**Self-driving room disinfection robot**

**Who needs it and why**
- Hospitals and clinics disinfect rooms between patients with a fog of 6% hydrogen peroxide. Staff should stay outside while it works.
- We build each robot to order, about 20 a year, and repair them ourselves for years.

**What it does**
- Drives itself around empty rooms and corridors, and fogs as it goes.
- Fogs at least 1.4 l/h, in droplets under 10 µm that leave surfaces dry.
- Releases the fog at least 1.1 m above the floor, over beds and tables.
- Carries 5 litres of liquid.
- Runs on 24 V, draws 130 W while fogging, and works three hours on a charge.

**Size and mass**
- At most 400 mm wide, 450 mm long and 1,400 mm high, for cluttered rooms and the service van.
- At most 30 kg empty.

**Driving and safety**
- At least 0.45 m/s on the level.
- Climbs and holds on 7° ramps, also with the power off.
- Doesn't tip on a 10° slope, whichever way it faces.
- Stops before stair edges and low obstacles.
- Latching emergency stop to ISO 13850 that ends both motion and fog.
- One person can wheel a dead robot out of the way.

**Daily use**
- Gloved staff refill it where it stands, and rinse the liquid's container, without tools.
- Everything the liquid or fog touches withstands peroxide.

**Cost**
- Parts and labour up to €4,500 each, with any tooling spread over the first 40 robots.

**Making**
- Our workshop machines, welds, prints and assembles. Local firms offer castings, mouldings, thermoforming, sheet work, extrusions, plating, painting, woodwork and circuit boards.

**Design reasoning**

**What the brief comes down to**

Loaded, the robot weighs up to 30 kg: 25 kg of machine and 5 kg of liquid. On a 7° ramp that pulls back with 30 × 9.81 × sin 7° = 36 N. Rolling drag adds about 6 N. The fog must leave above 1.1 m from a base under 400 mm wide, so tipping governs the layout. The 130 W budget governs how the fog is made.

**1. Fog from ultrasonic discs**
- Evaporating 1.4 l/h takes 1.4 kg × 2.6 MJ/kg ÷ 3,600 s = 1.0 kW. That is far over the budget.
- An air-atomising nozzle wants some 20 l/min at 3 bar. That is 46 W of ideal compression, or about 150 W through a small compressor at 30% efficiency.
- A bought 90 W fogger with four discs at 1.7 MHz gives 1.6 l/h. At that frequency the capillary-wave formula puts the median droplet near 3 µm.

**2. A small basin above the tank**
- The discs need a steady, shallow cover. In the tank itself it would change by more than 100 mm as the tank empties.
- A separate basin, 160 mm across, has its overflow 40 mm above the discs and its float switch 35 mm above them.
- A tank above the basin would save the pump. It would also raise 5 kg by about 190 mm, and the centre of mass by 5 × 190 ÷ 30 = 32 mm, and a leaking valve would flood the basin.
- So the tank stands below. A 0.8 l/min pump lifts the liquid, and a normally open valve drains the basin back when the robot is off. The 5 mm overflow bore passes about 1.1 l/min under 0.1 m of head, more than the pump gives.

**3. Air that bypasses the cabinet**
- A 60 mm fan draws room air through a filter on the back wall and a gasketed hood into the basin. Boards stay out of this stream.
- Fog rises through a 50 mm PVC mast to four nozzles and a top outlet. The nozzles' undersides fall toward the mast, so drops run back.
- Parts in the path of liquid and fog are PVC, PETG, PBT, polyethylene, polypropylene, silicone, FKM, resin or stainless steel, and the fogger's cable is sheathed in rubber.

**4. Three points on the floor**
- Two driven wheels at the rear, 320 mm apart, and one castor in the middle of the front always touch the floor.
- Two front castors would resist tipping better. On a stiff base, though, an uneven floor could lift a driven wheel, so they would need springing. The single castor drawn here gives a narrower support, too narrow to keep, as the weak spots show.
- Battery, motors and a 6 mm steel chassis sit low. Two acetal skids behind the axle meet the floor when the robot rears by 12°, and clear the foot of a 7° ramp by 6 mm.

**5. Drives that also hold**
- The ramp asks 42 N × 0.05 m ÷ 2 = 1.05 N m per wheel. A 30 W motor gives 0.056 N m × 51 × 0.7 = 2 N m through its planetary gearbox.
- At 5,100 rpm the 100 mm wheel makes 100 rpm, or 0.52 m/s.
- A spring-applied brake on each motor holds 0.04 × 51 = 2 N m at the wheel, where the ramp asks 0.9. A release switch lifts both brakes from the battery, so a stopped robot can be wheeled.
- An empty battery can't lift them. Each robot therefore comes with a holder of 16 alkaline AA cells, 16 × 1.5 = 24 V, kept out of the fog. It plugs into the charging socket once the charging fuse is taken out by hand, so that the cells don't feed the battery. The brakes draw 6 ÷ 24 = 0.25 A, and cells of some 2 Ah hold them up for hours. The release switch bars the drives here too.
- Each hub runs in two bearings in the aluminium motor mount, so the gearbox shaft carries torque only. The outer bearing lies inside the wheel, 7.5 mm from the tyre's middle. With 150 N on the wheel it sees 150 × 25 ÷ 17.5 = 214 N.

**6. Seeing all round, and down**
- A scanner on the cabinet's top would look over chairs and bed feet. It sits in a 25 mm slot between skirt and cabinet, with its beam about 205 mm up.
- Four 20 mm posts carry the cabinet across this slot. They shade about 14° each in front and 6° behind; a spill tube shades 3° more.
- Two sonars look under the beam, and four infrared sensors watch the floor at the corners. The front pair looks 137 mm ahead of the castor. Stopping from 0.52 m/s within 120 mm takes 1.1 m/s².

**7. A casing without moulds**
- The shell has about 0.84 m² of wall and roof. In 1 mm steel that is 6.6 kg, high up, and every bracket is extra. In 4 mm PETG it is 4.3 kg at most.
- Thermoforming needs moulds paid for by 40 robots, and still leaves ledges, bosses and air collar to be bonded in. Printing forms them with the wall, so the cost aim settles it.
- Cabinet and door are each printed in two halves, because the 594 mm shell is taller than our printer. They join in a bonded lap.

**8. Service through one door**
- The door wraps round the front corner, and the tank passes sideways through the opening. The filler lies 70 mm inside, with 109 mm between neck and shelf.
- For rinsing, the tank lifts 50 mm and comes out with its three hoses, which unplug by thumb latches.
- With the mast drawn up, the basin's lid comes out too. The skirt slides off forward for battery, drives and drive board.

**9. Power, stop and cables**
- Fogger, fan and valve take 97 W; computer, scanner and camera 9.5 W; the lifted brakes 6 W. That leaves 17 W for driving, the pump and losses.
- The pack has seven lithium cells in series and 17.5 Ah. Used to 10% charge it gives 25.2 × 17.5 × 0.9 = 397 Wh.
- The stop button drops three relays. Two take the motors off their bridges while the brakes fall in; the third cuts the fog system.
- Cables rise behind the front posts, where the scanner's view is blocked anyway. The cabinet's boards stand in a gasketed box with plugs in its side.

**Making 20 a year**
- Laser-cut steel: chassis, deck, floor. Laser-cut and bent: battery tray, legs and shelf, the shelf in stainless steel.
- Turned: hubs, rims, mast foot and the basin's floor and lid. Milled: motor mounts and wheel centres.
- Sawn: slot-profile posts, mast and PVC tubes.
- Printed: casing, drip tray, board box and hood in PETG, the head in dense resin.
- Bought: gearmotors, castor, tyres, battery, scanner, computer, fogger, pump, valve, fan, tank, couplings.

**Assembly**
1. Fit sensors, posts, drives, skids, regulator, castor and guard to the chassis.
2. Add drive board, battery, back panel and wheels, then deck with scanner and the cabinet floor.
3. Fit drip tray, board panel and rear leg, then the shelf with basin and pump.
4. Bond the cabinet's halves, lower the cabinet and drive its five floor screws from below, through the chassis. Tie the rear leg to the back wall.
5. Put in lid, feed hose, mast and tank, then hang the door.
6. Fit the skirt; test stop, brakes, floor sensors and fog rate.

**Check against the brief**
- Width, length, height: met, at 348, 387 and 1,250 mm, under 400, 450 and 1,400.
- Empty mass: met, 25 kg of the 30 allowed.
- Fog height: met, with the nozzle mouths above 1.2 m.
- Fog rate and droplet size: 1.6 l/h and 3 µm on paper; to be tested at the head, and dry surfaces in a room.
- Tank: met, 235 × 165 × 135 mm inside, or 5.2 litres.
- 24 V: met, with a 25.2 V pack and a 24 V regulator for the fog. 130 W and three hours: 397 ÷ 130 = 3.05 h, with hardly any reserve; to be tested. A pack that has lost 2% of its capacity falls short, so a larger one must go in, sized once the 17 W for driving, pump and losses is worked out.
- Driving itself: scanner, sensors and computer are drawn; the navigation software isn't, and is to be tested.
- Speed: met, 0.52 m/s, and with a flat battery 0.52 × 21 ÷ 24 = 0.46, over the 0.45 asked.
- Ramp: torque and brakes suffice, at 2 N m a wheel against 1.05 and 0.9; tyre grip to be tested.
- 10° slope: estimated to tip at 11.5° with the castor at its worst; to be tested.
- Stairs and low obstacles: to be tested, above all on damp floors. At stairs 137 − 120 = 17 mm remain for sensing, or 33 ms at 0.52 m/s; a slower response calls for a lower speed.
- Emergency stop: motion and fog both cut; conformity to ISO 13850 to be assessed.
- Wheeling a dead robot: missed with the single castor. It takes an estimated 20 N with the brakes lifted, to be tested, and as much at the cabinet's top may tip the robot. With an empty battery, the AA cells lift the brakes.
- Refilling and rinsing without tools: door, caps and couplings open by hand; doing it in gloves, and pouring within the 109 mm over the filler, are to be tried.
- Peroxide: materials in the liquid's and the fog's path chosen for it; the fogger's cable and the printed and bonded joints are to be tested, and so are the base's painted steel, bare aluminium, acetal skids, nylon controls and tyres in the room's fog.
- Cost: not costed; parts, labour and tooling have to be added up against €4,500 before release. Printed casing, stock profile and pipe, and brushed motors serve it.

**Weak spots**
- About 20 N at the cabinet's top may tip the robot diagonally forward. This is the price of the single castor. Wheeling takes as much, so two sprung castors, set wide apart and no farther back than this one, must replace it before release, and be tested with a push at the top. A castor like this one reaches 18 + 25 = 43 mm round its pin, and out there it would swing in view of the sonars and floor sensors. Their new places and the castors' springs have to be worked out.
- One fill fogs for about 2.6 h, less than the charge lasts: some 0.7 litre must stay in the basin and 0.1 in the tank. The tank needs topping up once.
- There is no bumper, and the scanner sees one plane. Overhanging table tops are left to the camera, which must be shown to stop the robot in time, or a sensor be added at their height. Someone who steps in the robot's way could be struck, so skirt and cabinet need a contact bumper that stops the drives, fitted and tested before release. Stopping takes up to 120 mm, and the brief's length leaves 450 − 387 = 63 mm. At 1.1 m/s² that is enough from √(2 × 1.1 × 0.063) = 0.37 m/s only, where the brief asks at least 0.45, so the bumper's travel, its force on a leg and the robot's speed have to be worked out together.
- The model printed below doesn't have these changes yet: it still has the single castor and the 17.5 Ah pack, and it lacks the contact bumper.

design.py (build123d, millimetres) builds the pieces and their assembly, and ends with product, the parts list, where each made piece names the folder of its shop programs. Its other words: bodies: what moves as one, the first standing still; joins: how the copies of a body hold; joints: a tree, each at 0 in the pose drawn; after: joints that move first; holds_by: the pair that keeps a setting, or hand, or load; loose: taken away before the rest moves; flexible: thin and springy; stops: copies that meet at the end of a range; couples: gears, screws, belts and cables; rolls: how it runs on the floor; cables: drawn only; order: each copy with the way it comes from, and how far; show: about six seconds of the product at work; along: threaded on before the wire is fixed; tube: a soft hose that may be pinched shut; carries: the load of its use; yearly: how many are made in a year; spec: the ratings, loads, sizes and flows of such a product; drives: what moves each axis; tools: tool points with their payload; unit: two parts of one bought reducer or screw. Part 1 of 4:

FILE: design.py
"""A self-driving robot that disinfects rooms with a fog of hydrogen peroxide.

The front faces -y and the door is on -x. A base with two driven wheels, a castor, the battery and a lidar
carries a cabinet with the tank and the ultrasonic fogger; a fan blows the fog up the mast and out of the head.
"""
import functools
import math

from build123d import *


# Outline of skirt and cabinet
WIDTH, REAR, FRONT = 300, 175, -175
CHAMFER_X, CHAMFER_Y = 60, 45
NOSE_R, TAIL_R = 25, 6

# Sheet metal and holes
SHEET, BEND_R = 2, 2
CLEAR = {2: 2.4, 3: 3.4, 4: 4.5, 5: 5.5}
CLINCH_HOLE = {3: 4.2, 4: 5.4}
STANDOFF_HOLE = 4.2
GROMMET_HOLE, GROMMET_BORE, CLIP_BORE, CLIP_REACH = 18, 13, 8, 10
PILOT = {2.2: 1.8, 2.9: 2.5, 3: 2.4}  # for thread-forming screws in plastic
LEAD_IN, DRILL_POINT = 0.5, 118

# Chassis
CHASSIS_Z, CHASSIS_T, CHASSIS_INSET = 79, 6, 8
CHASSIS_TOP = CHASSIS_Z + CHASSIS_T
MOTOR_WAY, REGULATOR_WAY, DRIVER_WAY = (0, -32), (66, -32), 10
REGULATOR, REGULATOR_AT, REGULATOR_HOLES, REGULATOR_EAR = (74, 54, 32), (55, 14), 64, 3  # under the chassis, which cools it

# Sonars: in notches of the chassis' front edge, dipped so that a beam of 30 degrees each way passes under the skirt
SONAR_X, SONAR_Y, SONAR_DIP, SONAR_W, SONAR_SCREW = 44, -141, 20, 18, 17
SONAR_EYE, SONAR_BACK, NOTCH_PLAY, NOTCH_MOUTH = (-5, -10), 6, 1, 32

# Cliff sensors: one at each corner looks out through the chassis at the floor just outside the tyres' tracks, 137 ahead of the castor or 125 behind the axle.
# From 0.52 m/s on a damp floor the robot stops in 120 forward, and in 85 backward, when braking loads its driven wheels
CLIFF_FRONT, CLIFF_TAIL, CLIFF_TURN, CLIFF_DIP = (106, -120), (110, 148), 35, 30
CLIFF_D, CLIFF_HOLE, CLIFF_SCREW, CLIFF_EYE, SENSOR_TOP = 16, 17, 15, (-3, -11), 5

# Tail skids: they meet the floor when the robot rears by 12 degrees, 10 before it would fall, and clear the foot of an 8 degree ramp
SKID_X, SKID_T, SKID_Y, SKID_GAP, SKID_R = 40, 12, 198, 14, 8
SKID_FRONT, SKID_SCREW_Y, SKID_TAP = 141, (149, 161), 12

# Skirt
SKIRT_H, SKIRT_WALL, ARCH_R, ARCH_DEPTH = 107, 3, 54, 5.5
SKIRT_FLANGE, SKIRT_FLANGE_T, LUG_D, LUG_H = 12, 4, 13, 12
INSERT_D, INSERT_L = 5, 8  # heat-set inserts M4
SKIRT_SCREWS = [(x, y) for y in (-100, 20, 161) for x in (-135, 135)] + [(-20, -160), (20, -160)]
BACK_W, BACK_GAP, BACK_SCREW_Z, BACK_SEAT = 263, 0.5, (105, 160), 2.4  # the back panel stays when the skirt slides off forward
PANEL_Z, SWITCH_X, FUSE_X, CHARGE_FUSE_X, JACK_X = 150, 50, 15, -15, -50  # controls in the back
RELEASE_Z = 115  # the switch that lifts the brakes lies under the main switch
DIODE, DIODE_AT = (24, 12, 8), (-42, 115)  # keeps the charging socket dead
SWITCH_D, FUSE_D, JACK_D = 19, 15, 8  # their threads

# Drive wheels; along the axle, sizes count outward from the gearbox's face
AXLE_Y, WHEEL_D, WHEEL_W = 130, 100, 26
AXLE_Z, MOTOR_FACE_X = WHEEL_D / 2, 124
GEAR_RATIO = 51
MOTOR_D, GEARBOX_L, CAN_L = 36, 41, 57
BRAKE_L, ENCODER_L = 14, 9
MOTOR_PILOT, MOTOR_PCD, SHAFT_D, SHAFT_L, SHAFT_FLAT = 22, 28, 8, 25, 3  # face of a 36 mm planetary gearbox
MOUNT_R, MOUNT_T, MOUNT_WEB, MOUNT_RECESS, KEY_HOLE = 26, 17, 3, 34.5, 5.5
MOUNT_H = CHASSIS_Z - AXLE_Z
MOUNT_SCREW, MOUNT_DOWEL, MOUNT_TAP, DOWEL_D, DOWEL_DEPTH = 17, 8, 10, 4, 6
DOWEL_FIT, DOWEL_SLOT_L = 4.03, 5  # in the chassis, a hole places each mount by its front dowel, and a slot squares it by the rear one
BEARING_BORE, BEARING_D, BEARING_SEAT, BEARING_W, BEARING_AT = 25, 37, 37.02, 7, 25  # bearing 6805, inside the wheel
INBOARD_BORE, INBOARD_W, INBOARD_AT, END_FLOAT = 20, 9, 6.5, 0.1  # bearing 6904, next to the gearbox
MOUNT_L = BEARING_AT + BEARING_W + END_FLOAT
RETAINER_BORE, RETAINER_PCD, RETAINER_TAP = 34, 45, 6
CLIP_GROOVE_D, CLIP_GROOVE_W, CLIP_T = 23.9, 1.3, 1.2  # for a DIN 471 ring
HUB_PRESS, HUB_NECK, HUB_FLANGE, HUB_FLANGE_T, HUB_L = 0.01, 27, 38, 6, 34.5  # along the hub, sizes count from its inner end
HUB_SEAT_AT, HUB_NECK_AT, HUB_FLANGE_AT = BEARING_AT - INBOARD_AT, BEARING_AT + BEARING_W - INBOARD_AT, HUB_L - HUB_FLANGE_T
HUB_BORE, HUB_BORE_L, HUB_SET_AT, HUB_SET_L = 8.02, 21, 13.5, 8
HUB_BOSS, HUB_BOSS_L, HUB_PCD, SPOKES = 19.95, 9, 31, 5
CENTRE_D, CENTRE_T, CENTRE_BORE, SPOKE_W, WINDOW_IN, WINDOW_R = 79.9, 5, 20, 11, 19, 3.5
RIM_D, RIM_BORE, RIM_WEB_D, RIM_WEB_T, RIM_DISH, RIM_PCD = 90, 80, 62, 6, 8, 71
CENTRE_AT = INBOARD_AT + HUB_L

# Castor
CASTOR_Y, CASTOR_TRAIL, CASTOR_D, CASTOR_W = -108, 18, 50, 20
CASTOR_H, CASTOR_PLATE, CASTOR_PLATE_T, CASTOR_HOLES = 71, 60, 2.5, 48
RISER_T = CHASSIS_Z - CASTOR_H

# Guard in front of the motors
GUARD_W, GUARD_Y, GUARD_DROP = 216, 56, 50
GUARD_FLANGE, GUARD_SCREW_X, GUARD_SCREW_Y, GUARD_WAY = 22, 70, 13, 26

# Battery
BATTERY_W, BATTERY_D, BATTERY_H, BATTERY_Y = 200, 136, 70, 54
TRAY_LIP, TRAY_WINDOW = 18, (160, 80)
STRAP_W, STRAP_FOOT, STRAP_SCREW = 25, 21, 13
PAD_T, PAD_GAP, PAD_L = 6, 4, 150
BATTERY_PLAY, BUFFER, BUFFER_AT = 2, (20, 12, 3), (70, 9.5)  # foam buffers take up the play
BATTERY_SPAN = BATTERY_W + 2 * BATTERY_PLAY
BATTERY_Z = CHASSIS_TOP + SHEET

# Posts, deck and lidar
POST, POST_L, POST_SLOT, POST_CORE, POST_TAP = 20, 160, 6.2, 4.2, 16  # 20 x 20 profile, slot 6
POSTS = [(-80, -149), (80, -149), (-88, 152), (88, 152)]
DECK_Z, DECK_HALF, DECK_REAR, DECK_FRONT, DECK_NOSE = 173, 123, 168, -164, (94, -110)
DECK_SLOTS, DECK_SLOT = [(-103, 30), (103, 30), (-103, 120), (103, 120)], (30, 14)
SPACERS, SPACER_D, SPACER_TAP = [(-112, -70), (112, -70), (-68, 150), (68, 150)], 10, 12
SPACER_L = DECK_Z - CHASSIS_TOP
RISERS = [(-39, -109), (39, -109)]  # cable ways through deck and floor, where the front posts shade the lidar anyway
LIDAR_Y, LIDAR_D, LIDAR_BASE, LIDAR_H, LIDAR_HOLES = -75, 76, 18, 41, 40

# Cabinet; its heights count from its lower rim
CABINET_Z, CABINET_H, WALL, TOP_R = 217, 594, 4, 2.5
CROWN_AT, CROWN_FRONT, CROWN_R = 338, -181, 3700
SPLIT, LAP, LAP_PLAY, BED_TURN = 280, 8, 0.2, 90  # the shell is taller than the printer
BAND_T, BAND_H = 4, 24  # carries the lap's tongue
FLOOR_Z, FLOOR_INSET = CHASSIS_TOP + POST_L, 5
FLOOR_TOP = FLOOR_Z + SHEET
LEDGE_AT, LEDGE_W, LEDGE_T, FRONT_LUG = FLOOR_TOP - CABINET_Z, 15, 6, (45, 20, 40)
SIDE_LUGS, LUG_SCREW = [(x, y) for y in (-80, 85) for x in (-136, 136)], (0, -155)  # a straight driver reaches them through chassis and deck
CABINET_SCREWS = [*SIDE_LUGS, LUG_SCREW]
RIB_T, RIB_H, SIDE_RIBS, BACK_RIBS = 3, 7, (-40, 60), (-110, 115)
OPENING_W, OPENING_D, OPENING_R, FRAME_W, FRAME_T = 140, 160, 6, 16, 10
CAMERA_AT, CAMERA_HOLE, CAMERA_SCREW = 528, 16.5, 12
CAMERA_Y, WINDOW_Y, WINDOW_D, WINDOW_T, CAMERA_SEAT_Y = -164, -174.5, 19, 1, -175
INLET_AT, INLET_W, INLET_H, INLET_SLOTS = 506, 96, 76, 8  # air inlet in the back
FILTER_T, FILTER_RIM, FILTER_SCREW, FILTER_FRAME = 6, 5, 56, (128, 86)  # the filter lies outside, under two thumb screws
HUMIDITY_X, HUMIDITY_AT, HUMIDITY_SCREW, STOP_X, STOP_AT, STOP_D = 80, 470, 10, 92, 540, 22

# Door
DOOR_SILL, DOOR_REAR, DOOR_SEAM, DOOR_GAP, DOOR_EDGE = 84, 155, 35, 1, 1
DOOR_TOP = CABINET_H - WALL
FITTINGS_AT = (162, 514)
HINGE_W, HINGE_L, HINGE_T, HINGE_SCREWS, HINGE_AXIS, HINGE_SEAT = 24, 22, 1, (8, 7), 3.5, 0.5
CATCH_Y, STRIKER_Y, CATCH_L, CATCH_T, CATCH_SCREW, CATCH_RISE = 163, 147, 28, 1.2, 10, 4.2
CATCH_W, STRIKER_T, STRIKER_LAND = 12, 1.7, (7, 6)
GRIP_Y, GRIP_AT, GRIP_W, GRIP_H, GRIP_DEPTH = 138, 211, 20, 27, 8
BACKING, STOP_LAP, LIP_T, DOOR_RIBS = 10, 4, 3, (-70, 70)
STILE_W, STILE_T, HOOP_T, HOOP_H = 30, 11, 5, 26  # stiffen the hinge side and the door
STRIP_T, STRIP_GAP, STRIP_L = 3, 2, 500  # foam on the rear jamb
DOOR_SWING = 181

# Tank, drip tray and stand
TANK_Y, TANK_W, TANK_D, TANK_H, TANK_WALL, TANK_R = 35, 240, 170, 140, 2.5, 14
FILLER, FILLER_D, PORT_X, PORT_D, PORT_BORE, NECK_H, NECK_PITCH = (-80, -45), 50, 70, 70, 60, 12, 3  # the filler lies just inside the door: the tank is topped up where it stands
HANDLE_X, HANDLE, HANDLE_T = -40, (100, 18, 36), 10
TANK_LIFT = 50  # to be emptied and rinsed, the tank lifts over the sill and comes out with its three hoses
DRIP_W, DRIP_T, DRIP_H, DRIP_R, DRIP_PLAY = 256, 3, 42, 18, 1.5  # holds 1 litre round the tank
CRADLE_RIBS, CRADLE_T, CRADLE_H, CRADLE_STOP, CRADLE_SIDES = (-85, -30, 30, 85), 4, 9, 32, (-45, 45)
TRAY_SCREWS, RISER_BAY = [(-100, -90), (100, -90)], 24
SPILL, SPILL_WEIR, SPILL_L = (105, 25), 6, 185  # more than drips run off under the chassis, clear of battery and boards
TANK_Z = FLOOR_TOP + DRIP_T + CRADLE_H
RING_BORE, BUNG_D, BUNG_L, BUNG_FLANGE, BUNG_FLANGE_T = 54, 59.6, 18, 66, 4  # the flange passes the crests of the ring's thread, 66.75 across
BUNG_GROOVE_D, BUNG_GROOVE_W, BUNG_GROOVE_AT = 56.8, 2.65, 10  # for an O-ring 56 x 2
BUNG_PCD, BUNG_TAP, DIP_GRIP = 30, 9.5, 9
BUNG_Z = TANK_Z + TANK_H + NECK_H
SHELF_Z, SHELF_W, SHELF_LIP, STAND_Y, STAND_HALF = 520, 224, 16, 6, 130
SHELF_TOP, LEG_H, PANEL_Y = SHELF_Z + SHEET, SHELF_Z - FLOOR_TOP, STAND_Y - STAND_HALF
PANEL_W, LEG_W, LEG_FLANGE, FOOT_SCREW, TOP_SCREW = 180, 120, 19, 12, 10
PANEL_SCREW_X, LEG_SCREW_X, LEG_WINDOW, SHELF_WAY = 66, 45, (60, 170), (-95, 45)
TIE_Z, TIE_SEAT = 470, 2.4  # two bosses of the back wall hold the rear leg, so that the stand doesn't sway

# Fog basin, from PVC pipe 160 x 4; places on it count from its middle
WET_Y = 20
BASIN_D, BASIN_WALL, BASIN_L, BASIN_SEAT, BASIN_SEAT_L, BASIN_SPIGOT = 160, 4, 150, 153, 18, 152.7
RELIEF_D, RELIEF_L, RELIEF_RAMP = 154.6, 7, 2.5  # the lid's O-ring, 153.8 across, passes the screw holes without touching
BASE_FLANGE, BASE_T, BASIN_PCD, BASIN_TAP = 6, 16, 124, 10.5
GASKET_D, GASKET_T, GASKET_SET, VALVE_THREAD, VALVE_L = 16, 1.5, 1.25, 16, 26
LID_FLANGE, LID_T, LID_GROOVE_D, LID_GROOVE_W, LID_GROOVE_AT, LID_SCREW_AT, LID_STEP = 5, 22, 147.8, 4, 3, 13, 154.3  # the O-ring is squeezed by 13%
LID_LIFT = 46  # with the mast drawn up, the lid lifts out of the basin by its two knobs and comes out through the door
KNOBS, KNOB_D, KNOB_H, KNOB_STUD, KNOB_TAP = [(-56, -22), (58, -2)], 25, 22, 10, 12.5
BASIN_TOP = SHELF_TOP + BASE_FLANGE + BASIN_L + LID_FLANGE
LID_Z = BASIN_TOP - LID_T
FEED, FLOAT, DRAIN, OVERFLOW, PUMP = (-56, 25), (55, 0), (-25, -60), (-20, 46), (-86, 80)
STOPPER_HOLE, STOPPER_TURN, STOPPER_Z = 22, 210, 640  # the fogger's cable leaves through the wall, by a hole that passes its plug
FAN_Y, FAN, FAN_H, FAN_BORE, FAN_HOLES, FAN_TAP = 38, 60, 25, 57, 50, 10  # 60 mm fan
BAFFLE_Y, BAFFLE_L, BAFFLE_H, BAFFLE_T, BAFFLE_SLOT = -8, 130, 30, 3, 4
FOGGER_X, FOGGER_W, FOGGER_D, FOGGER_H, FOGGER_PIN, PIN_L, PIN_DEPTH = -8, 84, 60, 30, 37, 24, 10
LEVEL, FLOAT_LEVEL = 605, 600  # the overflow lies 40 over the discs, and the float stops the pump below it
OVERFLOW_D, OVERFLOW_WALL, OVERFLOW_HOLE, OVERFLOW_GRIP = 12, 1.5, 12.2, 6
OVERFLOW_L = LEVEL - (SHELF_TOP + BASE_T - OVERFLOW_GRIP)

# Air duct: a hood on the fan meets a collar on the back wall, on a slant that squeezes the gasket as the lid goes down
HOOD_W, HOOD_H, HOOD_FRONT, HOOD_WALL, HOOD_POST = 84, 30, 33, 3, 11
HOOD_Z = BASIN_TOP + FAN_H
MOUTH_Y, MOUTH_TILT, MOUTH_FLANGE, MOUTH_BORE, HOOD_GASKET_T, HOOD_GAP = 144, 20, (96, 44), (78, 26), 6, 4

# Tubes, hoses, quick couplings and pump. The hoses stay on the tank, and plug in under drain valve, overflow and pump; every latch faces the door
TUBE_D, TUBE_WALL, TUBE_HOLE, HOSE_D, HOSE_BORE, HOSE_GRIP, HOSE_BEND = 8, 1, 8.2, 11, 7.5, 15, 25
COUPLING_THREAD, COUPLING_H, COUPLING_WAY, NOSE_L, INSERT_COLLAR = 8, 19, 26, 11, 5
ELBOW_RISE, ELBOW_REACH, TANK_ELBOW_RISE, FLOW_BORE = 28, 9, 13, 5  # through this bore the overflow takes 1.1 l/min, more than the pump gives
DIP_L, DIP_TOP = 137, BUNG_Z - BUNG_L + DIP_GRIP
PUMP_D, PUMP_H, PUMP_SCREW, PUMP_INLET = 40, 73, 30, 4  # 0.8 l/min fills the basin in 73 s

# Mast and head
MAST_Y, MAST_D, MAST_WALL, MAST_L, MAST_TOP = -20, 50, 2, 540, 1208  # PVC pipe 50 x 2
MAST_LEAD, MAST_LEAD_L = 1, 3.5  # its lower end tapers to pass the seals
MAST_BORE, SEAL_GROOVE_D, SEAL_GROOVE_W = 50.3, 53.2, 3  # for an O-ring 50 x 2 in the foot
SOCKET_D, V_RING_D, V_RING_H = 53, 60, 7  # the mast may stand 1.5 off centre in the lid: its V-ring seals on the lid's flat top
SOCKET_DEPTH = BASIN_TOP - (MAST_TOP - MAST_L)
FOOT_Z = CABINET_Z + CABINET_H - WALL
FOOT_D, FOOT_RIM, FOOT_NECK, FOOT_CONE, COLLAR_D, FOOT_H = 82, 6, 62, 26, 57, 58
FOOT_SPIGOT, FOOT_SPIGOT_L, FOOT_PCD, FOOT_TAP, FOOT_SET_AT, FOOT_SEAL_AT = 63, 22, 71, 8, -16, 12
PLATE_T = 3
PLATE_SCREWS = [(x, y) for x in (-78, 78) for y in (-65, 0, 65)] + [(x, y) for y in (-88, 88) for x in (-35, 35)]
HEAD_TURN, HEAD_D, HEAD_H, HEAD_CONE, HEAD_SEAM, HEAD_WALL, DOME_H, TOP_OUTLET = 22, 69, 42, 9, 25, 2, 5, 18
ARM_L, ARM_ROOT, ARM_TOP, ARM_R = 90, 20, 37.5, 3
ARM_ROOT_SIZE, ARM_TIP_SIZE = (36, 28), (31, 22.5)
HEAD_SCREW_R, HEAD_BOSS, HEAD_SEAT = 29.5, 8, 26
HEAD_LAP, HEAD_LAP_PLAY = 2, 0.1
HEAD_SPIGOT, HEAD_SPIGOT_L = 45.4, 18

# Boards, and the sockets on them
BOARD_T, BOARD_R, BOARD_HOLE, BOARD_MARGIN, BOARD_RISE, BOARD_SPAN = 1.6, 3, 3.2, 5, 8, 120
DRIVE_BOARD, DRIVE_BOARD_Y = (180, 88), -90
DRIVE_SOCKETS = {"battery": (78, 22), "right motor": (-28, 35), "left motor": (28, 35), "right encoder": (-12, 36), "left encoder": (12, 36),
                 "right brake": (-42, 36), "left brake": (42, 36), "release": (54, 36), "right tail cliff": (-72, 36), "left tail cliff": (72, 36),
                 "right front cliff": (-85, -16), "left front cliff": (85, -16), "right sonar": (-28, -37), "left sonar": (28, -37),
                 "mist": (72, -36), "converter": (54, -36), "stop": (-40, -36), "computer": (-58, -36)}
MIST_BOARD, MIST_BOARD_AT = (116, 70), (-12, 462)
MIST_SOCKETS = {"humidity": (-40, 27), "level": (-25, 27), "fan": (-11, 27), "fogger": (6, 26), "pump": (24, 27), "valve": (41, 27),
                "supply": (42, -26), "computer": (-40, -27)}
COMPUTER_AT, COMPUTER_HOLES = (-12, 388), (58, 49)  # Raspberry Pi mounting pattern
HEADER_PAIRS, HEADER_PITCH, SUPPLY_PIN, MIST_PIN, DRIVE_PIN = 20, 2.54, 4, 8, 24  # Raspberry Pi 40-pin header, and where the leads plug on
CONVERTER_AT, CONVERTER_HOLES = (-66, 378), 54

# Box round the cabinet's boards; it opens toward the tank's bay, and places in it count toward the door and up
BOX_Z, BOX_W, BOX_H, BOX_D, BOX_WALL, BOX_R, BOX_POST, BOX_POST_IN = 415, 176, 190, 44, 3, 6, 10, 10
BOX_GASKET_T, BOX_GASKET_W, BOX_GAP = 3, 4, 2
BOX_WAY_Z, BOX_WAY_OUT, PLUG_D, PLUG_L, SOCKET_L = 468, 25, 16, 26, 16
FOGGER_PLUG_Z, LID_PLUG_Z, CABINET_PLUG_Z = 480, 447, 414

ON = (Align.CENTER, Align.CENTER, Align.MIN)
UNDER = (Align.CENTER, Align.CENTER, Align.MAX)
UP, DOWN, LEFTWARD, RIGHTWARD, FORWARD, BACK = (0, 0, 1), (0, 0, -1), (-1, 0, 0), (1, 0, 0), (0, -1, 0), (0, 1, 0)


def circle_of(diameter, count, start=0):
    """Points spaced evenly on a pitch circle."""
    turns = [math.radians(start + 360 * k / count) for k in range(count)]
    return [(diameter / 2 * math.cos(t), diameter / 2 * math.sin(t)) for t in turns]


def corners_of(width, depth, x=0, y=0):
    return [(x + i * width / 2, y + j * depth / 2) for j in (-1, 1) for i in (-1, 1)]


def away(point, distance, angle):
    return point[0] + distance * math.cos(math.radians(angle)), point[1] + distance * math.sin(math.radians(angle))


def board_holes(size, x=0, y=0):
    """At the corners, and half way along a long board."""
    holes = corners_of(size[0] - 2 * BOARD_MARGIN, size[1] - 2 * BOARD_MARGIN, x, y)
    return holes + [(x, row) for _, row in holes[::2] if size[0] > BOARD_SPAN]


def facing(point, way):
    """The place of a screw whose head looks that way."""
    return Plane(origin=point, z_dir=way).location


CASTOR_SCREWS = corners_of(CASTOR_HOLES, CASTOR_HOLES, 0, CASTOR_Y)
BACK_SCREWS = [(x, z) for z in BACK_SCREW_Z for x, y in POSTS if y > 0]
MOUNT_X = MOTOR_FACE_X + MOUNT_T / 2
MOUNT_SCREWS = corners_of(2 * MOUNT_X, 2 * MOUNT_SCREW, 0, AXLE_Y)
MOUNT_DOWELS = corners_of(2 * MOUNT_X, 2 * MOUNT_DOWEL, 0, AXLE_Y)
DOWEL_HOLES, DOWEL_SLOTS = MOUNT_DOWELS[:2], MOUNT_DOWELS[2:]
GUARD_SCREWS = [(s * GUARD_SCREW_X, GUARD_Y + GUARD_SCREW_Y) for s in (-1, 1)]
BATTERY_SCREWS = [(s * (BATTERY_SPAN / 2 + STRAP_SCREW), BATTERY_Y) for s in (-1, 1)]
SKID_SCREWS = [(s * SKID_X, y) for s in (-1, 1) for y in SKID_SCREW_Y]
SONARS = [Pos(s * SONAR_X, SONAR_Y) for s in (-1, 1)]
CLIFF_SENSORS = [Pos(s * x, y) * Rot(0, 0, s * turn) for (x, y), turn in ((CLIFF_FRONT, CLIFF_TURN), (CLIFF_TAIL, 180 - CLIFF_TURN)) for s in (-1, 1)]
SENSOR_SCREWS = [tuple((place * Pos(s * x, s * y)).position)[:2] for places, x, y in ((SONARS, SONAR_SCREW, 0), (CLIFF_SENSORS, 0, CLIFF_SCREW)) for place in places for s in (-1, 1)]
REGULATOR_SCREWS = [(REGULATOR_AT[0], REGULATOR_AT[1] + s * REGULATOR_HOLES / 2) for s in (-1, 1)]
RETAINER_SCREWS = circle_of(RETAINER_PCD, 4, 45)
SET_SCREW_WAYS = (FORWARD, RIGHTWARD)  # in a drive's own axes: onto the shaft's flat, and square to it
LEG_SCREWS = [(s * x, STAND_Y + side * (STAND_HALF + FOOT_SCREW)) for x, side in ((PANEL_SCREW_X, -1), (LEG_SCREW_X, 1)) for s in (-1, 1)]
FLOOR_NUTS = [*LEG_SCREWS, *TRAY_SCREWS]
SHELF_SCREWS = corners_of(2 * LEG_SCREW_X, 2 * (STAND_HALF - TOP_SCREW), 0, STAND_Y)
TIE_SCREWS = [(s * LEG_SCREW_X, TIE_Z) for s in (-1, 1)]
BUNG_HOLES = circle_of(BUNG_PCD, 3, 60)[::-1]  # drain, overflow and suction
TANK_PORTS = [(PORT_X + x, TANK_Y - WET_Y + y) for x, y in BUNG_HOLES]
HOSE_WAYS = [*zip(TANK_PORTS, (DRAIN, OVERFLOW, PUMP)), (FEED, PUMP)]
PUMP_SCREWS = [(PUMP[0], PUMP[1] + s * PUMP_SCREW) for s in (-1, 1)]
FOGGER_PINS = [(FOGGER_X, s * FOGGER_PIN) for s in (-1, 1)]
FAN_SCREWS = corners_of(FAN_HOLES, FAN_HOLES, 0, FAN_Y)
CONVERTER_SCREWS = [(CONVERTER_AT[0], CONVERTER_AT[1] + s * CONVERTER_HOLES / 2) for s in (-1, 1)]
BOX_SCREWS = corners_of(BOX_W - 2 * BOX_POST_IN, BOX_H - 2 * BOX_POST_IN)
BOX_WAYS = [*[facing((x, BOX_WALL - BOX_H / 2, y - PANEL_Y), FORWARD) for x, y in RISERS], facing((BOX_WALL - BOX_W / 2, BOX_WAY_Z - BOX_Z, BOX_WAY_OUT), LEFTWARD)]
BOX_SOCKETS = [facing((BOX_W / 2, z - BOX_Z, BOX_WAY_OUT), RIGHTWARD) for z in (FOGGER_PLUG_Z, LID_PLUG_Z, CABINET_PLUG_Z)]
LID_SCREW_WAYS = [(x, y, 0) for x, y in circle_of(2, 4, 45) if x < 0]  # both on the door's side
STOPPER_WAY = (*away((0, 0), 1, STOPPER_TURN), 0)


def outline(inset=0, front=FRONT):
    """The body seen from above, so far inside its skin."""
    half = WIDTH / 2
    with BuildSketch() as plan:
        Polygon((-half, REAR), (-half, front + CHAMFER_Y), (CHAMFER_X - half, front), (half - CHAMFER_X, front), (half, front + CHAMFER_Y), (half, REAR), align=None)
        if inset:
            offset(amount=-inset, kind=Kind.INTERSECTION)
        fillet(plan.vertices().filter_by(lambda v: v.Y < 0), max(NOSE_R - inset, 3))
        fillet(plan.vertices().group_by(Axis.Y)[-1], max(TAIL_R - inset, 2))
    return plan.sketch


def folded(middle, plane):
    """The section of a bent sheet, from the corners of its middle line."""
    with BuildSketch(plane) as section:
        with BuildLine():
            FilletPolyline(*middle, radius=BEND_R + SHEET / 2)
        trace(line_width=SHEET)
    return section.sketch


def half_section(*points):
    """Half the section of a round piece, as radius and height."""
    with BuildSketch(Plane.XZ) as section:
        Polygon(*points, align=None)
    return section.sketch


# ---------------------------------------------------------------- Base


def make_chassis():
    side, back, mouth = SONAR_W / 2 + NOTCH_PLAY, SONAR_BACK + NOTCH_PLAY, FRONT + CHASSIS_INSET - SONAR_Y
    with BuildPart() as chassis:
        with BuildSketch():
            add(outline(CHASSIS_INSET))
            with Locations(*[(x + math.copysign(DRIVER_WAY, x), y) for x, y in SIDE_LUGS]):
                SlotCenterToCenter(2 * DRIVER_WAY, DRIVER_WAY, mode=Mode.SUBTRACT)
            with Locations(*SONARS):
                Polygon((side, back), (-side, back), (-side, SONAR_EYE[0]), (-NOTCH_MOUTH / 2, mouth), (NOTCH_MOUTH / 2, mouth), (side, SONAR_EYE[0]), align=None, mode=Mode.SUBTRACT)
            with Locations(*CLIFF_SENSORS):
                Circle(CLIFF_HOLE / 2, mode=Mode.SUBTRACT)
            with Locations(*DOWEL_SLOTS):
                SlotOverall(DOWEL_SLOT_L, DOWEL_FIT, rotation=90, mode=Mode.SUBTRACT)
        extrude(amount=CHASSIS_T)
        for places, d in ((POSTS + MOUNT_SCREWS + SKID_SCREWS, CLEAR[5]), (SPACERS + SKIRT_SCREWS, CLEAR[4]), (DOWEL_HOLES, DOWEL_FIT), (CASTOR_SCREWS, 5),
                          (GUARD_SCREWS + BATTERY_SCREWS + REGULATOR_SCREWS, 4), (SENSOR_SCREWS, 3), (board_holes(DRIVE_BOARD, 0, DRIVE_BOARD_Y), STANDOFF_HOLE),
                          ([MOTOR_WAY, REGULATOR_WAY], GROMMET_HOLE), ([LUG_SCREW], DRIVER_WAY), ([SPILL], TUBE_D + 1)):
            with Locations(*places):
                Hole(d / 2)
    return chassis.part


def make_tail_skid():
    """x runs back along the robot, and y is the height over the floor. It reaches round behind the motor."""
    toe = (SKID_Y, SKID_GAP + SKID_R)
    with BuildPart() as skid:
        with BuildSketch():
            Polygon((SKID_FRONT, CHASSIS_Z), (SKID_FRONT, AXLE_Z + MOTOR_D / 2), away(toe, SKID_R, 225), away(toe, SKID_R, 35), (REAR - CHASSIS_INSET, CHASSIS_Z), align=None)
            with Locations(toe):
                Circle(SKID_R)
        extrude(amount=SKID_T)
        with Locations(*[facing((y, CHASSIS_Z, SKID_T / 2), BACK) for y in SKID_SCREW_Y]):
            Hole(2.5, SKID_TAP)
            Hole(2.1, SKID_TAP + 2)
    return skid.part


def make_skirt():
    with BuildPart() as skirt:
        extrude(outline(), SKIRT_H)
        extrude(Pos(0, 0, SKIRT_FLANGE_T) * outline(SKIRT_WALL), SKIRT_H, mode=Mode.SUBTRACT)
        fillet(skirt.edges().group_by(Axis.Z)[-1], 1)
        extrude(outline(SKIRT_FLANGE), SKIRT_H, mode=Mode.SUBTRACT)
        with Locations((0, REAR, 0)):  # open at the back
            Box(BACK_W + 2 * BACK_GAP, 3 * SKIRT_FLANGE, SKIRT_H, align=ON, mode=Mode.SUBTRACT)
        with Locations(*SKIRT_SCREWS):  # lugs with heat-set inserts
            Cylinder(LUG_D / 2, LUG_H, align=ON)
            Cylinder(INSERT_D / 2, INSERT_L + 2, align=ON, mode=Mode.SUBTRACT)
        with BuildSketch(Plane.YZ.offset(WIDTH / 2), Plane.YZ.offset(ARCH_DEPTH - WIDTH / 2)):  # wheel arches
            with Locations((AXLE_Y, AXLE_Z - CHASSIS_TOP)):
                Circle(ARCH_R)
        extrude(amount=-ARCH_DEPTH, mode=Mode.SUBTRACT)
    return skirt.part


def make_back_panel():
    """z = 0 is its outer face, and y the height over the floor."""
    with BuildPart() as panel:
        with BuildSketch():
            with Locations((0, CHASSIS_TOP + SKIRT_H / 2)):
                RectangleRounded(BACK_W, SKIRT_H, 2)
            for x, d in ((SWITCH_X, SWITCH_D), (FUSE_X, FUSE_D), (CHARGE_FUSE_X, FUSE_D), (JACK_X, JACK_D)):
                with Locations((x, PANEL_Z)):
                    Circle(d / 2 + 0.25, mode=Mode.SUBTRACT)
            with Locations((SWITCH_X, RELEASE_Z)):
                Circle(SWITCH_D / 2 + 0.25, mode=Mode.SUBTRACT)
        extrude(amount=SKIRT_WALL)
        with Locations(*BACK_SCREWS):
            Cylinder(LUG_D / 2 + 1, REAR - POSTS[-1][1] - POST / 2, align=ON)
            Hole(CLEAR[4] / 2)
            Cylinder(4.25, BACK_SEAT, align=ON, mode=Mode.SUBTRACT)
    return panel.part


def make_motor_mount():
    """z runs outward along the axle, y up."""
    with BuildPart() as mount:
        with BuildSketch():
            Circle(MOUNT_R)
            Rectangle(2 * MOUNT_R, MOUNT_H, align=(Align.CENTER, Align.MIN))
        extrude(amount=MOUNT_T)
        Cylinder(MOUNT_R, MOUNT_L, align=ON)  # the nose carries a bearing into the wheel
        Hole(MOTOR_PILOT / 2 + 0.025)
        for d, start in ((MOUNT_RECESS, MOUNT_WEB), (BEARING_SEAT, INBOARD_AT)):
            with Locations((0, 0, start)):
                Cylinder(d / 2, MOUNT_L, align=ON, mode=Mode.SUBTRACT)
        chamfer(mount.faces().sort_by(Axis.Z)[-1].inner_wires()[0].edges(), LEAD_IN)
        with Locations((0, 0, MOUNT_L)), Locations(*RETAINER_SCREWS):
            Hole(1.5, RETAINER_TAP)
            Hole(1.25, RETAINER_TAP + 1.5)
        with Locations(*[facing((0, 0, INBOARD_AT + HUB_SET_AT), way) for way in SET_SCREW_WAYS]):
            Cylinder(KEY_HOLE / 2, 2 * MOUNT_R, align=ON, mode=Mode.SUBTRACT)
        with Locations(*circle_of(MOTOR_PCD, 4, 45)):
            Hole(CLEAR[3] / 2)
        with Locations(Plane((0, MOUNT_H, MOUNT_T / 2), RIGHTWARD, BACK)):
            with Locations((-MOUNT_SCREW, 0), (MOUNT_SCREW, 0)):
                Hole(2.5, MOUNT_TAP)
                Hole(2.1, MOUNT_TAP + 2.5)
            with Locations((-MOUNT_DOWEL, 0), (MOUNT_DOWEL, 0)):
                Hole(DOWEL_D / 2, DOWEL_DEPTH + 1)
    return mount.part


def make_bearing_retainer():
    with BuildPart() as retainer:
        Cylinder(MOUNT_R, SHEET, align=ON)
        Hole(RETAINER_BORE / 2)
        with Locations(*RETAINER_SCREWS):
            Hole(CLEAR[3] / 2)
    return retainer.part


def make_hub():
    """Runs in two bearings, so that the gearbox's shaft carries torque only."""
    journal, seat = (INBOARD_BORE + HUB_PRESS) / 2, (BEARING_BORE + HUB_PRESS) / 2
    with BuildPart() as hub:
        revolve(half_section((0, 0), (journal, 0), (journal, INBOARD_W), (seat - LEAD_IN, INBOARD_W), (seat, INBOARD_W + LEAD_IN), (seat, HUB_NECK_AT), (HUB_NECK / 2, HUB_NECK_AT),
                             (HUB_NECK / 2, HUB_FLANGE_AT), (HUB_FLANGE / 2, HUB_FLANGE_AT), (HUB_FLANGE / 2, HUB_L), (HUB_BOSS / 2, HUB_L), (HUB_BOSS / 2, HUB_L + HUB_BOSS_L),
                             (0, HUB_L + HUB_BOSS_L)))
        add(sleeve(CLIP_GROOVE_D, HUB_NECK, HUB_SEAT_AT - CLIP_GROOVE_W, HUB_SEAT_AT), mode=Mode.SUBTRACT)
        Cylinder(HUB_BORE / 2, HUB_BORE_L, align=ON, mode=Mode.SUBTRACT)
        chamfer(hub.edges().group_by(Axis.Z)[0] + hub.edges().group_by(Axis.Z)[-1], LEAD_IN)
        with Locations((0, 0, HUB_L)), Locations(*circle_of(HUB_PCD, SPOKES, 90)):
            Hole(1.5, HUB_FLANGE_T)
        with Locations(*[facing((0, 0, HUB_SET_AT), way) for way in SET_SCREW_WAYS]):
            Cylinder(2.5, HUB_NECK, align=ON, mode=Mode.SUBTRACT)
    return hub.part


def make_wheel_centre():
    with BuildSketch() as windows:
        Circle(RIM_WEB_D / 2)
        Circle(WINDOW_IN, mode=Mode.SUBTRACT)
        with PolarLocations(RIM_WEB_D / 3, SPOKES, 90):
            Rectangle(RIM_WEB_D / 2, SPOKE_W, mode=Mode.SUBTRACT)
        fillet(windows.vertices(), WINDOW_R)
    with BuildPart() as centre:
        Cylinder(CENTRE_D / 2, CENTRE_T, align=ON)
        extrude(windows.sketch, CENTRE_T, mode=Mode.SUBTRACT)
        Hole(CENTRE_BORE / 2)
        with Locations(*circle_of(HUB_PCD, SPOKES, 90), *circle_of(RIM_PCD, SPOKES, 90)):
            Hole(CLEAR[3] / 2)
    return centre.part


def make_rim():
    """z = 0 is the face of the web that the wheel's centre lies on."""
    inner = RIM_DISH - WHEEL_W
    with BuildPart() as rim:
        revolve(half_section((RIM_BORE / 2, inner), (RIM_D / 2, inner), (RIM_D / 2, RIM_DISH), (RIM_BORE / 2, RIM_DISH), (RIM_BORE / 2, 0), (RIM_WEB_D / 2, 0),
                             (RIM_WEB_D / 2, -RIM_WEB_T), (RIM_BORE / 2, -RIM_WEB_T)))
        chamfer(rim.edges().group_by(Axis.Z)[0] + rim.edges().group_by(Axis.Z)[-1], LEAD_IN)
        with Locations(*circle_of(RIM_PCD, SPOKES, 90)):
            Hole(1.5)
    return rim.part


def make_castor_riser():
    with BuildPart() as riser:
        with BuildSketch():
            RectangleRounded(CASTOR_PLATE + 4, CASTOR_PLATE + 4, 8)
            Circle(CASTOR_HOLES / 4, mode=Mode.SUBTRACT)
        extrude(amount=RISER_T)
        with Locations(*corners_of(CASTOR_HOLES, CASTOR_HOLES)):
            Hole(CLEAR[5] / 2)
    return riser.part


GUARD_LINE = [(SHEET / 2, -GUARD_DROP), (SHEET / 2, -SHEET / 2), (GUARD_FLANGE, -SHEET / 2)]


def make_motor_guard():
    with BuildPart() as guard:
        extrude(folded(GUARD_LINE, Plane.YZ), GUARD_W / 2, both=True)
        with Locations((-GUARD_SCREW_X, GUARD_SCREW_Y), (GUARD_SCREW_X, GUARD_SCREW_Y)):
            Hole(CLEAR[4] / 2)
        with Locations(facing((0, 0, -GUARD_WAY), FORWARD)):
            Hole(GROMMET_HOLE / 2)
    return guard.part


TRAY_HALF = BATTERY_D / 2 + BATTERY_PLAY + SHEET / 2
TRAY_LINE = [(-TRAY_HALF, TRAY_LIP), (-TRAY_HALF, SHEET / 2), (TRAY_HALF, SHEET / 2), (TRAY_HALF, TRAY_LIP)]


def make_battery_tray():
    with BuildPart() as tray:
        extrude(folded(TRAY_LINE, Plane.YZ), BATTERY_W / 2, both=True)
        with BuildSketch():
            RectangleRounded(BATTERY_SPAN + 2 * STRAP_FOOT, STRAP_W, 3)
        extrude(amount=SHEET)
        with BuildSketch():
            RectangleRounded(*TRAY_WINDOW, 6)
            with Locations(*[(x, 0) for x, _ in BATTERY_SCREWS]):
                Circle(CLEAR[4] / 2)
        extrude(amount=SHEET, mode=Mode.SUBTRACT)
    return tray.part


STRAP_LEG, STRAP_TOP, STRAP_END = (BATTERY_SPAN + SHEET) / 2, BATTERY_H + PAD_GAP + SHEET / 2, BATTERY_SPAN / 2 + STRAP_FOOT
STRAP_LINE = [(-STRAP_END, SHEET / 2), (-STRAP_LEG, SHEET / 2), (-STRAP_LEG, STRAP_TOP), (STRAP_LEG, STRAP_TOP), (STRAP_LEG, SHEET / 2), (STRAP_END, SHEET / 2)]


def make_battery_strap():
    """A hat-shaped strap that presses a foam pad onto the battery."""
    with BuildPart() as hat:
        extrude(folded(STRAP_LINE, Plane.YZ), STRAP_W / 2, both=True)
        with Locations(*[(0, x) for x, _ in BATTERY_SCREWS]):
            Hole(CLEAR[4] / 2)
    return hat.part


def make_strap_pad():
    with BuildPart() as pad:
        with BuildSketch():
            RectangleRounded(STRAP_W - 1, PAD_L, 3)
        extrude(amount=PAD_T)
    return pad.part


def post_section():
    """The 20 x 20 slot profile."""
    face, lip, pocket, core = POST / 2, POST / 2 - 1.8, 5.5, 3.9
    with BuildSketch() as section:
        RectangleRounded(POST, POST, 1.5)
        with PolarLocations(0, 4):
            Polygon((face, POST_SLOT / 2), (lip, POST_SLOT / 2), (lip, pocket), (pocket + 1.1, pocket), (core, core - 1.1), (core, 1.1 - core), (pocket + 1.1, -pocket),
                    (lip, -pocket), (lip, -POST_SLOT / 2), (face, -POST_SLOT / 2), align=None, mode=Mode.SUBTRACT)
        Circle(POST_CORE / 2, mode=Mode.SUBTRACT)
    return section.sketch


def make_post():
    with BuildPart() as post:
        extrude(post_section(), POST_L)
        with Locations(facing((0, 0, 0), DOWN), (0, 0, POST_L)):
            Hole(2.5, POST_TAP)
    return post.part


def make_deck_spacer():
    with BuildPart() as spacer:
        Cylinder(SPACER_D / 2, SPACER_L, align=ON)
        chamfer(spacer.edges().filter_by(GeomType.CIRCLE), LEAD_IN)
        with Locations(facing((0, 0, 0), DOWN), (0, 0, SPACER_L)):
            Hole(2, SPACER_TAP)
            Hole(1.65, SPACER_TAP + 2)
    return spacer.part


def make_deck():
    nose, shoulder = DECK_NOSE
    with BuildPart() as deck:
        with BuildSketch() as plan:
            Polygon((-DECK_HALF, DECK_REAR), (-DECK_HALF, shoulder), (-nose, DECK_FRONT), (nose, DECK_FRONT), (DECK_HALF, shoulder), (DECK_HALF, DECK_REAR), align=None)
            fillet(plan.vertices(), 4)
            with Locations(*POSTS):
                RectangleRounded(POST + 2, POST + 2, 1, mode=Mode.SUBTRACT)
            with Locations(*DECK_SLOTS):
                SlotOverall(*DECK_SLOT, rotation=90, mode=Mode.SUBTRACT)
        extrude(amount=SHEET)
        for places, d in ((SPACERS, CLEAR[4]), (RISERS, GROMMET_HOLE), ([LUG_SCREW], DRIVER_WAY), (corners_of(LIDAR_HOLES, LIDAR_HOLES, 0, LIDAR_Y), CLEAR[3])):
            with Locations(*places):
                Hole(d / 2)
    return deck.part


def board(size):
    with BuildPart() as bare:
        with BuildSketch():
            RectangleRounded(*size, BOARD_R)
        extrude(amount=BOARD_T)
        with Locations(*board_holes(size)):
            Hole(BOARD_HOLE / 2)
    return bare.part


def make_drive_board():
    return board(DRIVE_BOARD)


def make_mist_board():
    return board(MIST_BOARD)


# ---------------------------------------------------------------- Cabinet and door


def front_at(height):
    """The crowned front of the cabinet."""
    return CROWN_FRONT + (height - CROWN_AT) ** 2 / (2 * CROWN_R)


@functools.cache
def skin(inset):
    with BuildPart() as body:
        loft([Pos(0, 0, z) * outline(inset, front_at(z)) for z in (0, CABINET_H / 2, CABINET_H)])
    return body.part


def slab(start, end):
    with BuildPart() as layer:
        with Locations((0, 0, start)):
            Box(2 * WIDTH, 2 * WIDTH, end - start, align=ON)
    return layer.part


ALONG_CHAMFER = Vector(CHAMFER_X, -CHAMFER_Y).normalized()
OFF_CHAMFER = Vector(-CHAMFER_Y, -CHAMFER_X).normalized()
SEAM = Vector(-WIDTH / 2, front_at(FITTINGS_AT[0]) + CHAMFER_Y) + ALONG_CHAMFER * DOOR_SEAM
HINGE_SEATS = [Plane(SEAM + OFF_CHAMFER * HINGE_SEAT + Vector(0, 0, z), ALONG_CHAMFER, OFF_CHAMFER) for z in FITTINGS_AT]
CATCH_SEATS = [Plane((-WIDTH / 2, CATCH_Y, z), FORWARD, LEFTWARD) for z in FITTINGS_AT]
STRIKER_SEATS = [Plane((-WIDTH / 2, STRIKER_Y, z), FORWARD, LEFTWARD) for z in FITTINGS_AT]
CATCH_HOLES = [(0, -CATCH_SCREW), (0, CATCH_SCREW)]
BACK_WALL = Plane((0, REAR - WALL, 0), RIGHTWARD, FORWARD)
BACK_FACE = Plane((0, REAR, 0), LEFTWARD, BACK)
MOUTH = Plane((0, MOUTH_Y, INLET_AT), RIGHTWARD, (0, *away((0, 0), 1, 180 - MOUTH_TILT)))
FILTER_SCREWS = [(s * FILTER_SCREW, 0) for s in (-1, 1)]
HUMIDITY_SCREWS = [(HUMIDITY_X, HUMIDITY_AT + s * HUMIDITY_SCREW) for s in (-1, 1)]
CAMERA_SCREWS = [(s * CAMERA_SCREW, CAMERA_AT + CAMERA_SCREW) for s in (-1, 1)]


def hinge_holes(side):
    return [(side * HINGE_SCREWS[0], s * HINGE_SCREWS[1]) for s in (-1, 1)]


def doorway(gap, inside):
    """The door's part of the wall seen from above, larger by gap at both upright edges, and reaching in to x = inside."""
    edge, out, bend = SEAM + ALONG_CHAMFER * (gap - DOOR_GAP / 2), -WIDTH / 2 - 20, FRONT + CHAMFER_Y + 15
    near, far = edge - OFF_CHAMFER * 20, edge + OFF_CHAMFER * 20
    with BuildSketch() as plan:
        Polygon((far.X, far.Y), (near.X, near.Y), (near.X, bend), (inside, bend), (inside, DOOR_REAR + gap), (out, DOOR_REAR + gap), (out, far.Y), align=None)
    return plan.sketch


def hoop(start, height, thick, slope_top=True):
    """A band round the inside of the wall, sloped so that it prints without supports."""
    end, front, foot, crest = start + height, front_at(start + height / 2), WALL - 1, WALL + thick
    levels = [(start, foot), (start + 2 * thick, crest), *([(end - 2 * thick, crest), (end, foot)] if slope_top else [(end, crest)])]
    with BuildPart() as band:
        extrude(Pos(0, 0, start) * outline(WALL - 1.5, front), height)
        loft([Pos(0, 0, z) * outline(inset, front) for z, inset in levels], ruled=True, mode=Mode.SUBTRACT)
    return band.part


def lap_band():
    with BuildPart() as band:
        add(hoop(SPLIT + LAP - BAND_H, BAND_H, BAND_T, slope_top=False))
        extrude(doorway(DOOR_GAP, 20 - WIDTH / 2), CABINET_H, dir=UP, mode=Mode.SUBTRACT)
    return band.part


@functools.cache
def stile():
    """The wall, thickened on both sides of the hinges' seam."""
    with BuildPart() as strip:
        with BuildSketch(Plane(SEAM + Vector(0, 0, LEDGE_AT + 1), ALONG_CHAMFER, UP)):
            Rectangle(STILE_W, 4 * STILE_T)
        extrude(amount=CABINET_H - LEDGE_AT - WALL)
        add(skin(WALL - 1), mode=Mode.INTERSECT)
        add(skin(STILE_T), mode=Mode.SUBTRACT)
    return strip.part

@functools.cache
def cabinet_shell():
    side, inside = WIDTH / 2 - WALL, CABINET_H - WALL
    with BuildPart() as room:
        add(skin(WALL))
        add(slab(inside, CABINET_H), mode=Mode.SUBTRACT)
    with BuildPart() as shell:
        add(skin(0))
        fillet(shell.edges().group_by(Axis.Z)[-1], TOP_R)
        add(room.part, mode=Mode.SUBTRACT)
        add(lap_band())
        add(stile())
        with BuildSketch(Plane.XY.offset(LEDGE_AT)):  # the ledge that stands on the floor
            add(outline(WALL / 2, front_at(LEDGE_AT)))
            add(outline(WALL + LEDGE_W, front_at(LEDGE_AT)), mode=Mode.SUBTRACT)
            with Locations(*POSTS):
                Circle(6.5, mode=Mode.SUBTRACT)
        extrude(amount=LEDGE_T)
        with Locations((0, front_at(LEDGE_AT) + WALL / 2, LEDGE_AT)):
            Box(*FRONT_LUG, align=(Align.CENTER, Align.MIN, Align.MIN))
        with Locations((0, 0, LEDGE_AT)), Locations(*CABINET_SCREWS):  # lugs with heat-set inserts
            Cylinder(LUG_D / 2, LUG_H, align=ON)
            Cylinder(INSERT_D / 2, INSERT_L + 2, align=ON, mode=Mode.SUBTRACT)
        with BuildSketch(Plane.XY.offset(LEDGE_AT + 1)):  # ribs and the door's rear jamb
            with Locations(*[(side + 1, y) for y in SIDE_RIBS]):
                Rectangle(RIB_H + 1, RIB_T, align=(Align.MAX, Align.CENTER))
            with Locations(*[(x, REAR - WALL + 1) for x in BACK_RIBS]):
                Rectangle(RIB_T, RIB_H + 1, align=(Align.CENTER, Align.MAX))
            with Locations((-side - 1, DOOR_REAR - STOP_LAP)):
                Rectangle(BACKING - WALL + 1, REAR - WALL + 1 - DOOR_REAR + STOP_LAP, align=Align.MIN)
        extrude(amount=inside - LEDGE_AT)
        with Locations(*[(-side - 1, DOOR_REAR, z) for z in (DOOR_SILL, DOOR_TOP - STOP_LAP)]):  # lips behind the door's edges
            Box(1 + STRIP_GAP + LIP_T, DOOR_REAR - FRONT - CHAMFER_Y - 20, 2.5 * STOP_LAP, align=(Align.MIN, Align.MAX, Align.CENTER))
        with Locations(*HINGE_SEATS):
            Box(HINGE_W + 2, HINGE_L + 2, BACKING, align=UNDER)
        extrude(Pos(0, 0, DOOR_SILL - DOOR_GAP) * doorway(DOOR_GAP, STRIP_GAP - side), DOOR_TOP - DOOR_SILL + DOOR_GAP + 0.05, dir=UP, mode=Mode.SUBTRACT)
        with Locations(*HINGE_SEATS), Locations(*hinge_holes(1)):
            Hole(PILOT[2.9] / 2, BACKING)
        with Locations(*CATCH_SEATS), Locations(*CATCH_HOLES):
            Hole(PILOT[2.9] / 2, BACKING + 1)
    return shell.part


def lower_half(whole):
    """What lies under the bond line; its band stands up as a tongue behind the upper wall."""
    with BuildPart() as tongue:
        add(skin(WALL + LAP_PLAY / 2))
        add(slab(SPLIT - 1, SPLIT + LAP), mode=Mode.INTERSECT)
    with BuildPart() as above:
        add(slab(SPLIT, CABINET_H + 1))
        add(tongue.part, mode=Mode.SUBTRACT)
    with BuildPart() as half:
        add(whole)
        add(above.part, mode=Mode.SUBTRACT)
    return half.part


def upper_half(whole):
    """What lies over the bond line; its ribs stop on the tongue."""
    with BuildPart() as below:
        add(skin(WALL - LAP_PLAY / 2))
        add(slab(SPLIT - 1, SPLIT + LAP), mode=Mode.INTERSECT)
        add(slab(-1, SPLIT))
    with BuildPart() as half:
        add(whole)
        add(below.part, mode=Mode.SUBTRACT)
    return half.part


def across_bed(part):
    """The cabinet's halves are deeper than wide, and lie across the printer's bed."""
    with BuildPart() as lying:
        add(part, rotation=(0, 0, BED_TURN))
    return lying.part


def make_lower_cabinet():
    leg, height = STAND_Y + STAND_HALF + SHEET, TIE_Z - CABINET_Z
    ties = [facing((x, REAR, height), BACK) for x, _ in TIE_SCREWS]
    with BuildPart() as shell:
        add(lower_half(cabinet_shell()))
        with Locations(*ties):  # bosses that hold the rear leg; their gussets lead them past the shelf
            Cylinder(LUG_D / 2, REAR - leg, align=UNDER)
        with BuildSketch(*[Plane.YZ.offset(x) for x, _ in TIE_SCREWS]):
            Polygon((REAR - 1, height), (leg, height), (leg, height - LUG_D / 2), (REAR - 1, height - LUG_D / 2 - (REAR - 1 - leg)), align=None)
        extrude(amount=RIB_T / 2, both=True)
        with Locations(*ties):
            CounterBoreHole(CLEAR[4] / 2, 4.25, TIE_SEAT, REAR - leg)
    return across_bed(shell.part)


def inlet_collar():
    """Leads the air from the slots in the back wall to the fan's hood"""
    root = Plane((0, REAR - WALL + 1, INLET_AT), RIGHTWARD, FORWARD)
    with BuildPart() as collar:
        for rim, mouth, mode in ((4, MOUTH_FLANGE, Mode.ADD), (-4, MOUTH_BORE, Mode.SUBTRACT)):
            with BuildSketch(root):
                Rectangle(INLET_W + rim, INLET_H + rim)
            with BuildSketch(MOUTH):
                Rectangle(*mouth)
            loft(mode=mode)
    return collar.part


def make_upper_cabinet():
    inner_front = front_at(CAMERA_AT) + WALL / 2
    with BuildPart() as shell:
        add(upper_half(cabinet_shell()))
        with BuildSketch(Plane((0, MAST_Y, CABINET_H - FRAME_T))):  # the top opening and the frame under it
            RectangleRounded(OPENING_W + 2 * FRAME_W, OPENING_D + 2 * FRAME_W, OPENING_R)
        extrude(amount=FRAME_T - 1)
        with BuildSketch(Plane((0, MAST_Y, CABINET_H))):
            RectangleRounded(OPENING_W, OPENING_D, OPENING_R)
        extrude(amount=-FRAME_T, mode=Mode.SUBTRACT)
        with Locations((0, MAST_Y, CABINET_H - FRAME_T)), Locations(*PLATE_SCREWS):
            Cylinder(PILOT[2.9] / 2, FRAME_T - 2.4, align=ON, mode=Mode.SUBTRACT)
        with Locations(*[facing((x, CAMERA_Y, z), BACK) for x, z in CAMERA_SCREWS]):  # camera
            Cylinder(3.2, CAMERA_Y - inner_front, align=UNDER)
            Hole(CLEAR[2] / 2, 20)
        with Locations(*[facing((x, CAMERA_SEAT_Y, z), FORWARD) for x, z in CAMERA_SCREWS]):
            Cylinder(2.3, WALL, align=ON, mode=Mode.SUBTRACT)
        with Locations(facing((0, WINDOW_Y, CAMERA_AT), BACK)):
            Cylinder(WINDOW_D / 2 + 0.2, WALL, align=ON, mode=Mode.SUBTRACT)
            Hole(CAMERA_HOLE / 2, WALL)
        add(inlet_collar())
        with BuildSketch(BACK_FACE.offset(-1)):  # rim and bosses for the filter
            with Locations((0, INLET_AT)):
                RectangleRounded(INLET_W + 6, INLET_H + 6, 4)
                with Locations(*FILTER_SCREWS):
                    Circle(LUG_D / 2)
                Rectangle(INLET_W + 1, INLET_H + 1, mode=Mode.SUBTRACT)
        extrude(amount=FILTER_RIM + 1)
        with BuildSketch(BACK_WALL.offset(-1)):  # bosses behind the filter's inserts, and for the humidity sensor
            with Locations((0, INLET_AT)), Locations(*FILTER_SCREWS):
                Circle(LUG_D / 2 - 1)
            with Locations((HUMIDITY_X, HUMIDITY_AT)):
                RectangleRounded(23, 30, 3)
        extrude(amount=FILTER_RIM + 1)
        with Locations(BACK_FACE.offset(FILTER_RIM)), Locations((0, INLET_AT)), Locations(*FILTER_SCREWS):
            Hole(INSERT_D / 2, INSERT_L + 2)
        with Locations(BACK_WALL.offset(FILTER_RIM)), Locations(*HUMIDITY_SCREWS):
            Hole(PILOT[2.9] / 2, FILTER_RIM + 1.5)
        with Locations(BACK_WALL.offset(FILTER_RIM)), Locations((HUMIDITY_X, HUMIDITY_AT)):  # the sensor looks out into the room
            Box(17, 13, FILTER_RIM + WALL, align=UNDER, mode=Mode.SUBTRACT)
        with BuildSketch(BACK_WALL):  # air inlet and stop button
            with Locations((0, INLET_AT)), GridLocations(11, 0, INLET_SLOTS, 1):
                SlotOverall(INLET_H - 10, 6, rotation=90)
            with Locations((STOP_X, STOP_AT)):
                Circle(STOP_D / 2 + 0.25)
        extrude(amount=-WALL - 1, mode=Mode.SUBTRACT)
    return across_bed(shell.part)


@functools.cache
def door_panel():
    side, height = WIDTH / 2, DOOR_TOP - DOOR_GAP - DOOR_SILL
    with BuildPart() as frame:
        add(hoop(SPLIT + LAP - BAND_H, BAND_H, BAND_T, slope_top=False))
        for z in FITTINGS_AT:
            add(hoop(z - HOOP_H / 2, HOOP_H, HOOP_T))
        add(stile())
        extrude(Pos(0, 0, DOOR_SILL) * doorway(0, 10 - side), height, dir=UP, mode=Mode.INTERSECT)
        with Locations((0, STRIKER_Y, 0)):
            Box(WIDTH, WIDTH, CABINET_H, align=(Align.CENTER, Align.MIN, Align.MIN), mode=Mode.SUBTRACT)
    with BuildPart() as door:
        add(skin(0))
        add(skin(WALL), mode=Mode.SUBTRACT)
        extrude(Pos(0, 0, DOOR_SILL) * doorway(0, 10 - side), height, dir=UP, mode=Mode.INTERSECT)
        chamfer(door.edges().filter_by(lambda edge: edge.length >= height).sort_by(Axis.Y)[0], DOOR_EDGE)
        add(frame.part)
        with Locations(*HINGE_SEATS), Locations((-DOOR_GAP / 2, 0)):
            Box((HINGE_W + 2 - DOOR_GAP) / 2, HINGE_L + 2, BACKING, align=(Align.MAX, Align.CENTER, Align.MAX))
        with Locations(*[(WALL - 1 - side, y, DOOR_SILL + height / 2) for y in DOOR_RIBS]):
            Box(RIB_H + 1, RIB_T, height - 6 * STOP_LAP, align=(Align.MIN, Align.CENTER, Align.CENTER))
        with Locations(*STRIKER_SEATS):
            with Locations((0, 0, -1)):
                Box(7, CATCH_L, BACKING - 1, align=UNDER)
            with Locations(*CATCH_HOLES):
                Hole(PILOT[3] / 2, BACKING + 1)
        with Locations(*HINGE_SEATS), Locations(*hinge_holes(-1)):
            Hole(PILOT[2.9] / 2, BACKING)
        grip = Plane((-side, GRIP_Y, GRIP_AT), FORWARD, LEFTWARD)  # the finger recess
        with BuildSketch(grip.offset(-1)):
            RectangleRounded(GRIP_W + 5, GRIP_H + 5, 4)
        extrude(amount=-GRIP_DEPTH - 1.5)
        with BuildSketch(grip.offset(1)):
            RectangleRounded(GRIP_W, GRIP_H, 2)
        extrude(amount=-GRIP_DEPTH - 1, mode=Mode.SUBTRACT)
    return door.part


def make_lower_door():
    return lower_half(door_panel())


def make_upper_door():
    return upper_half(door_panel())
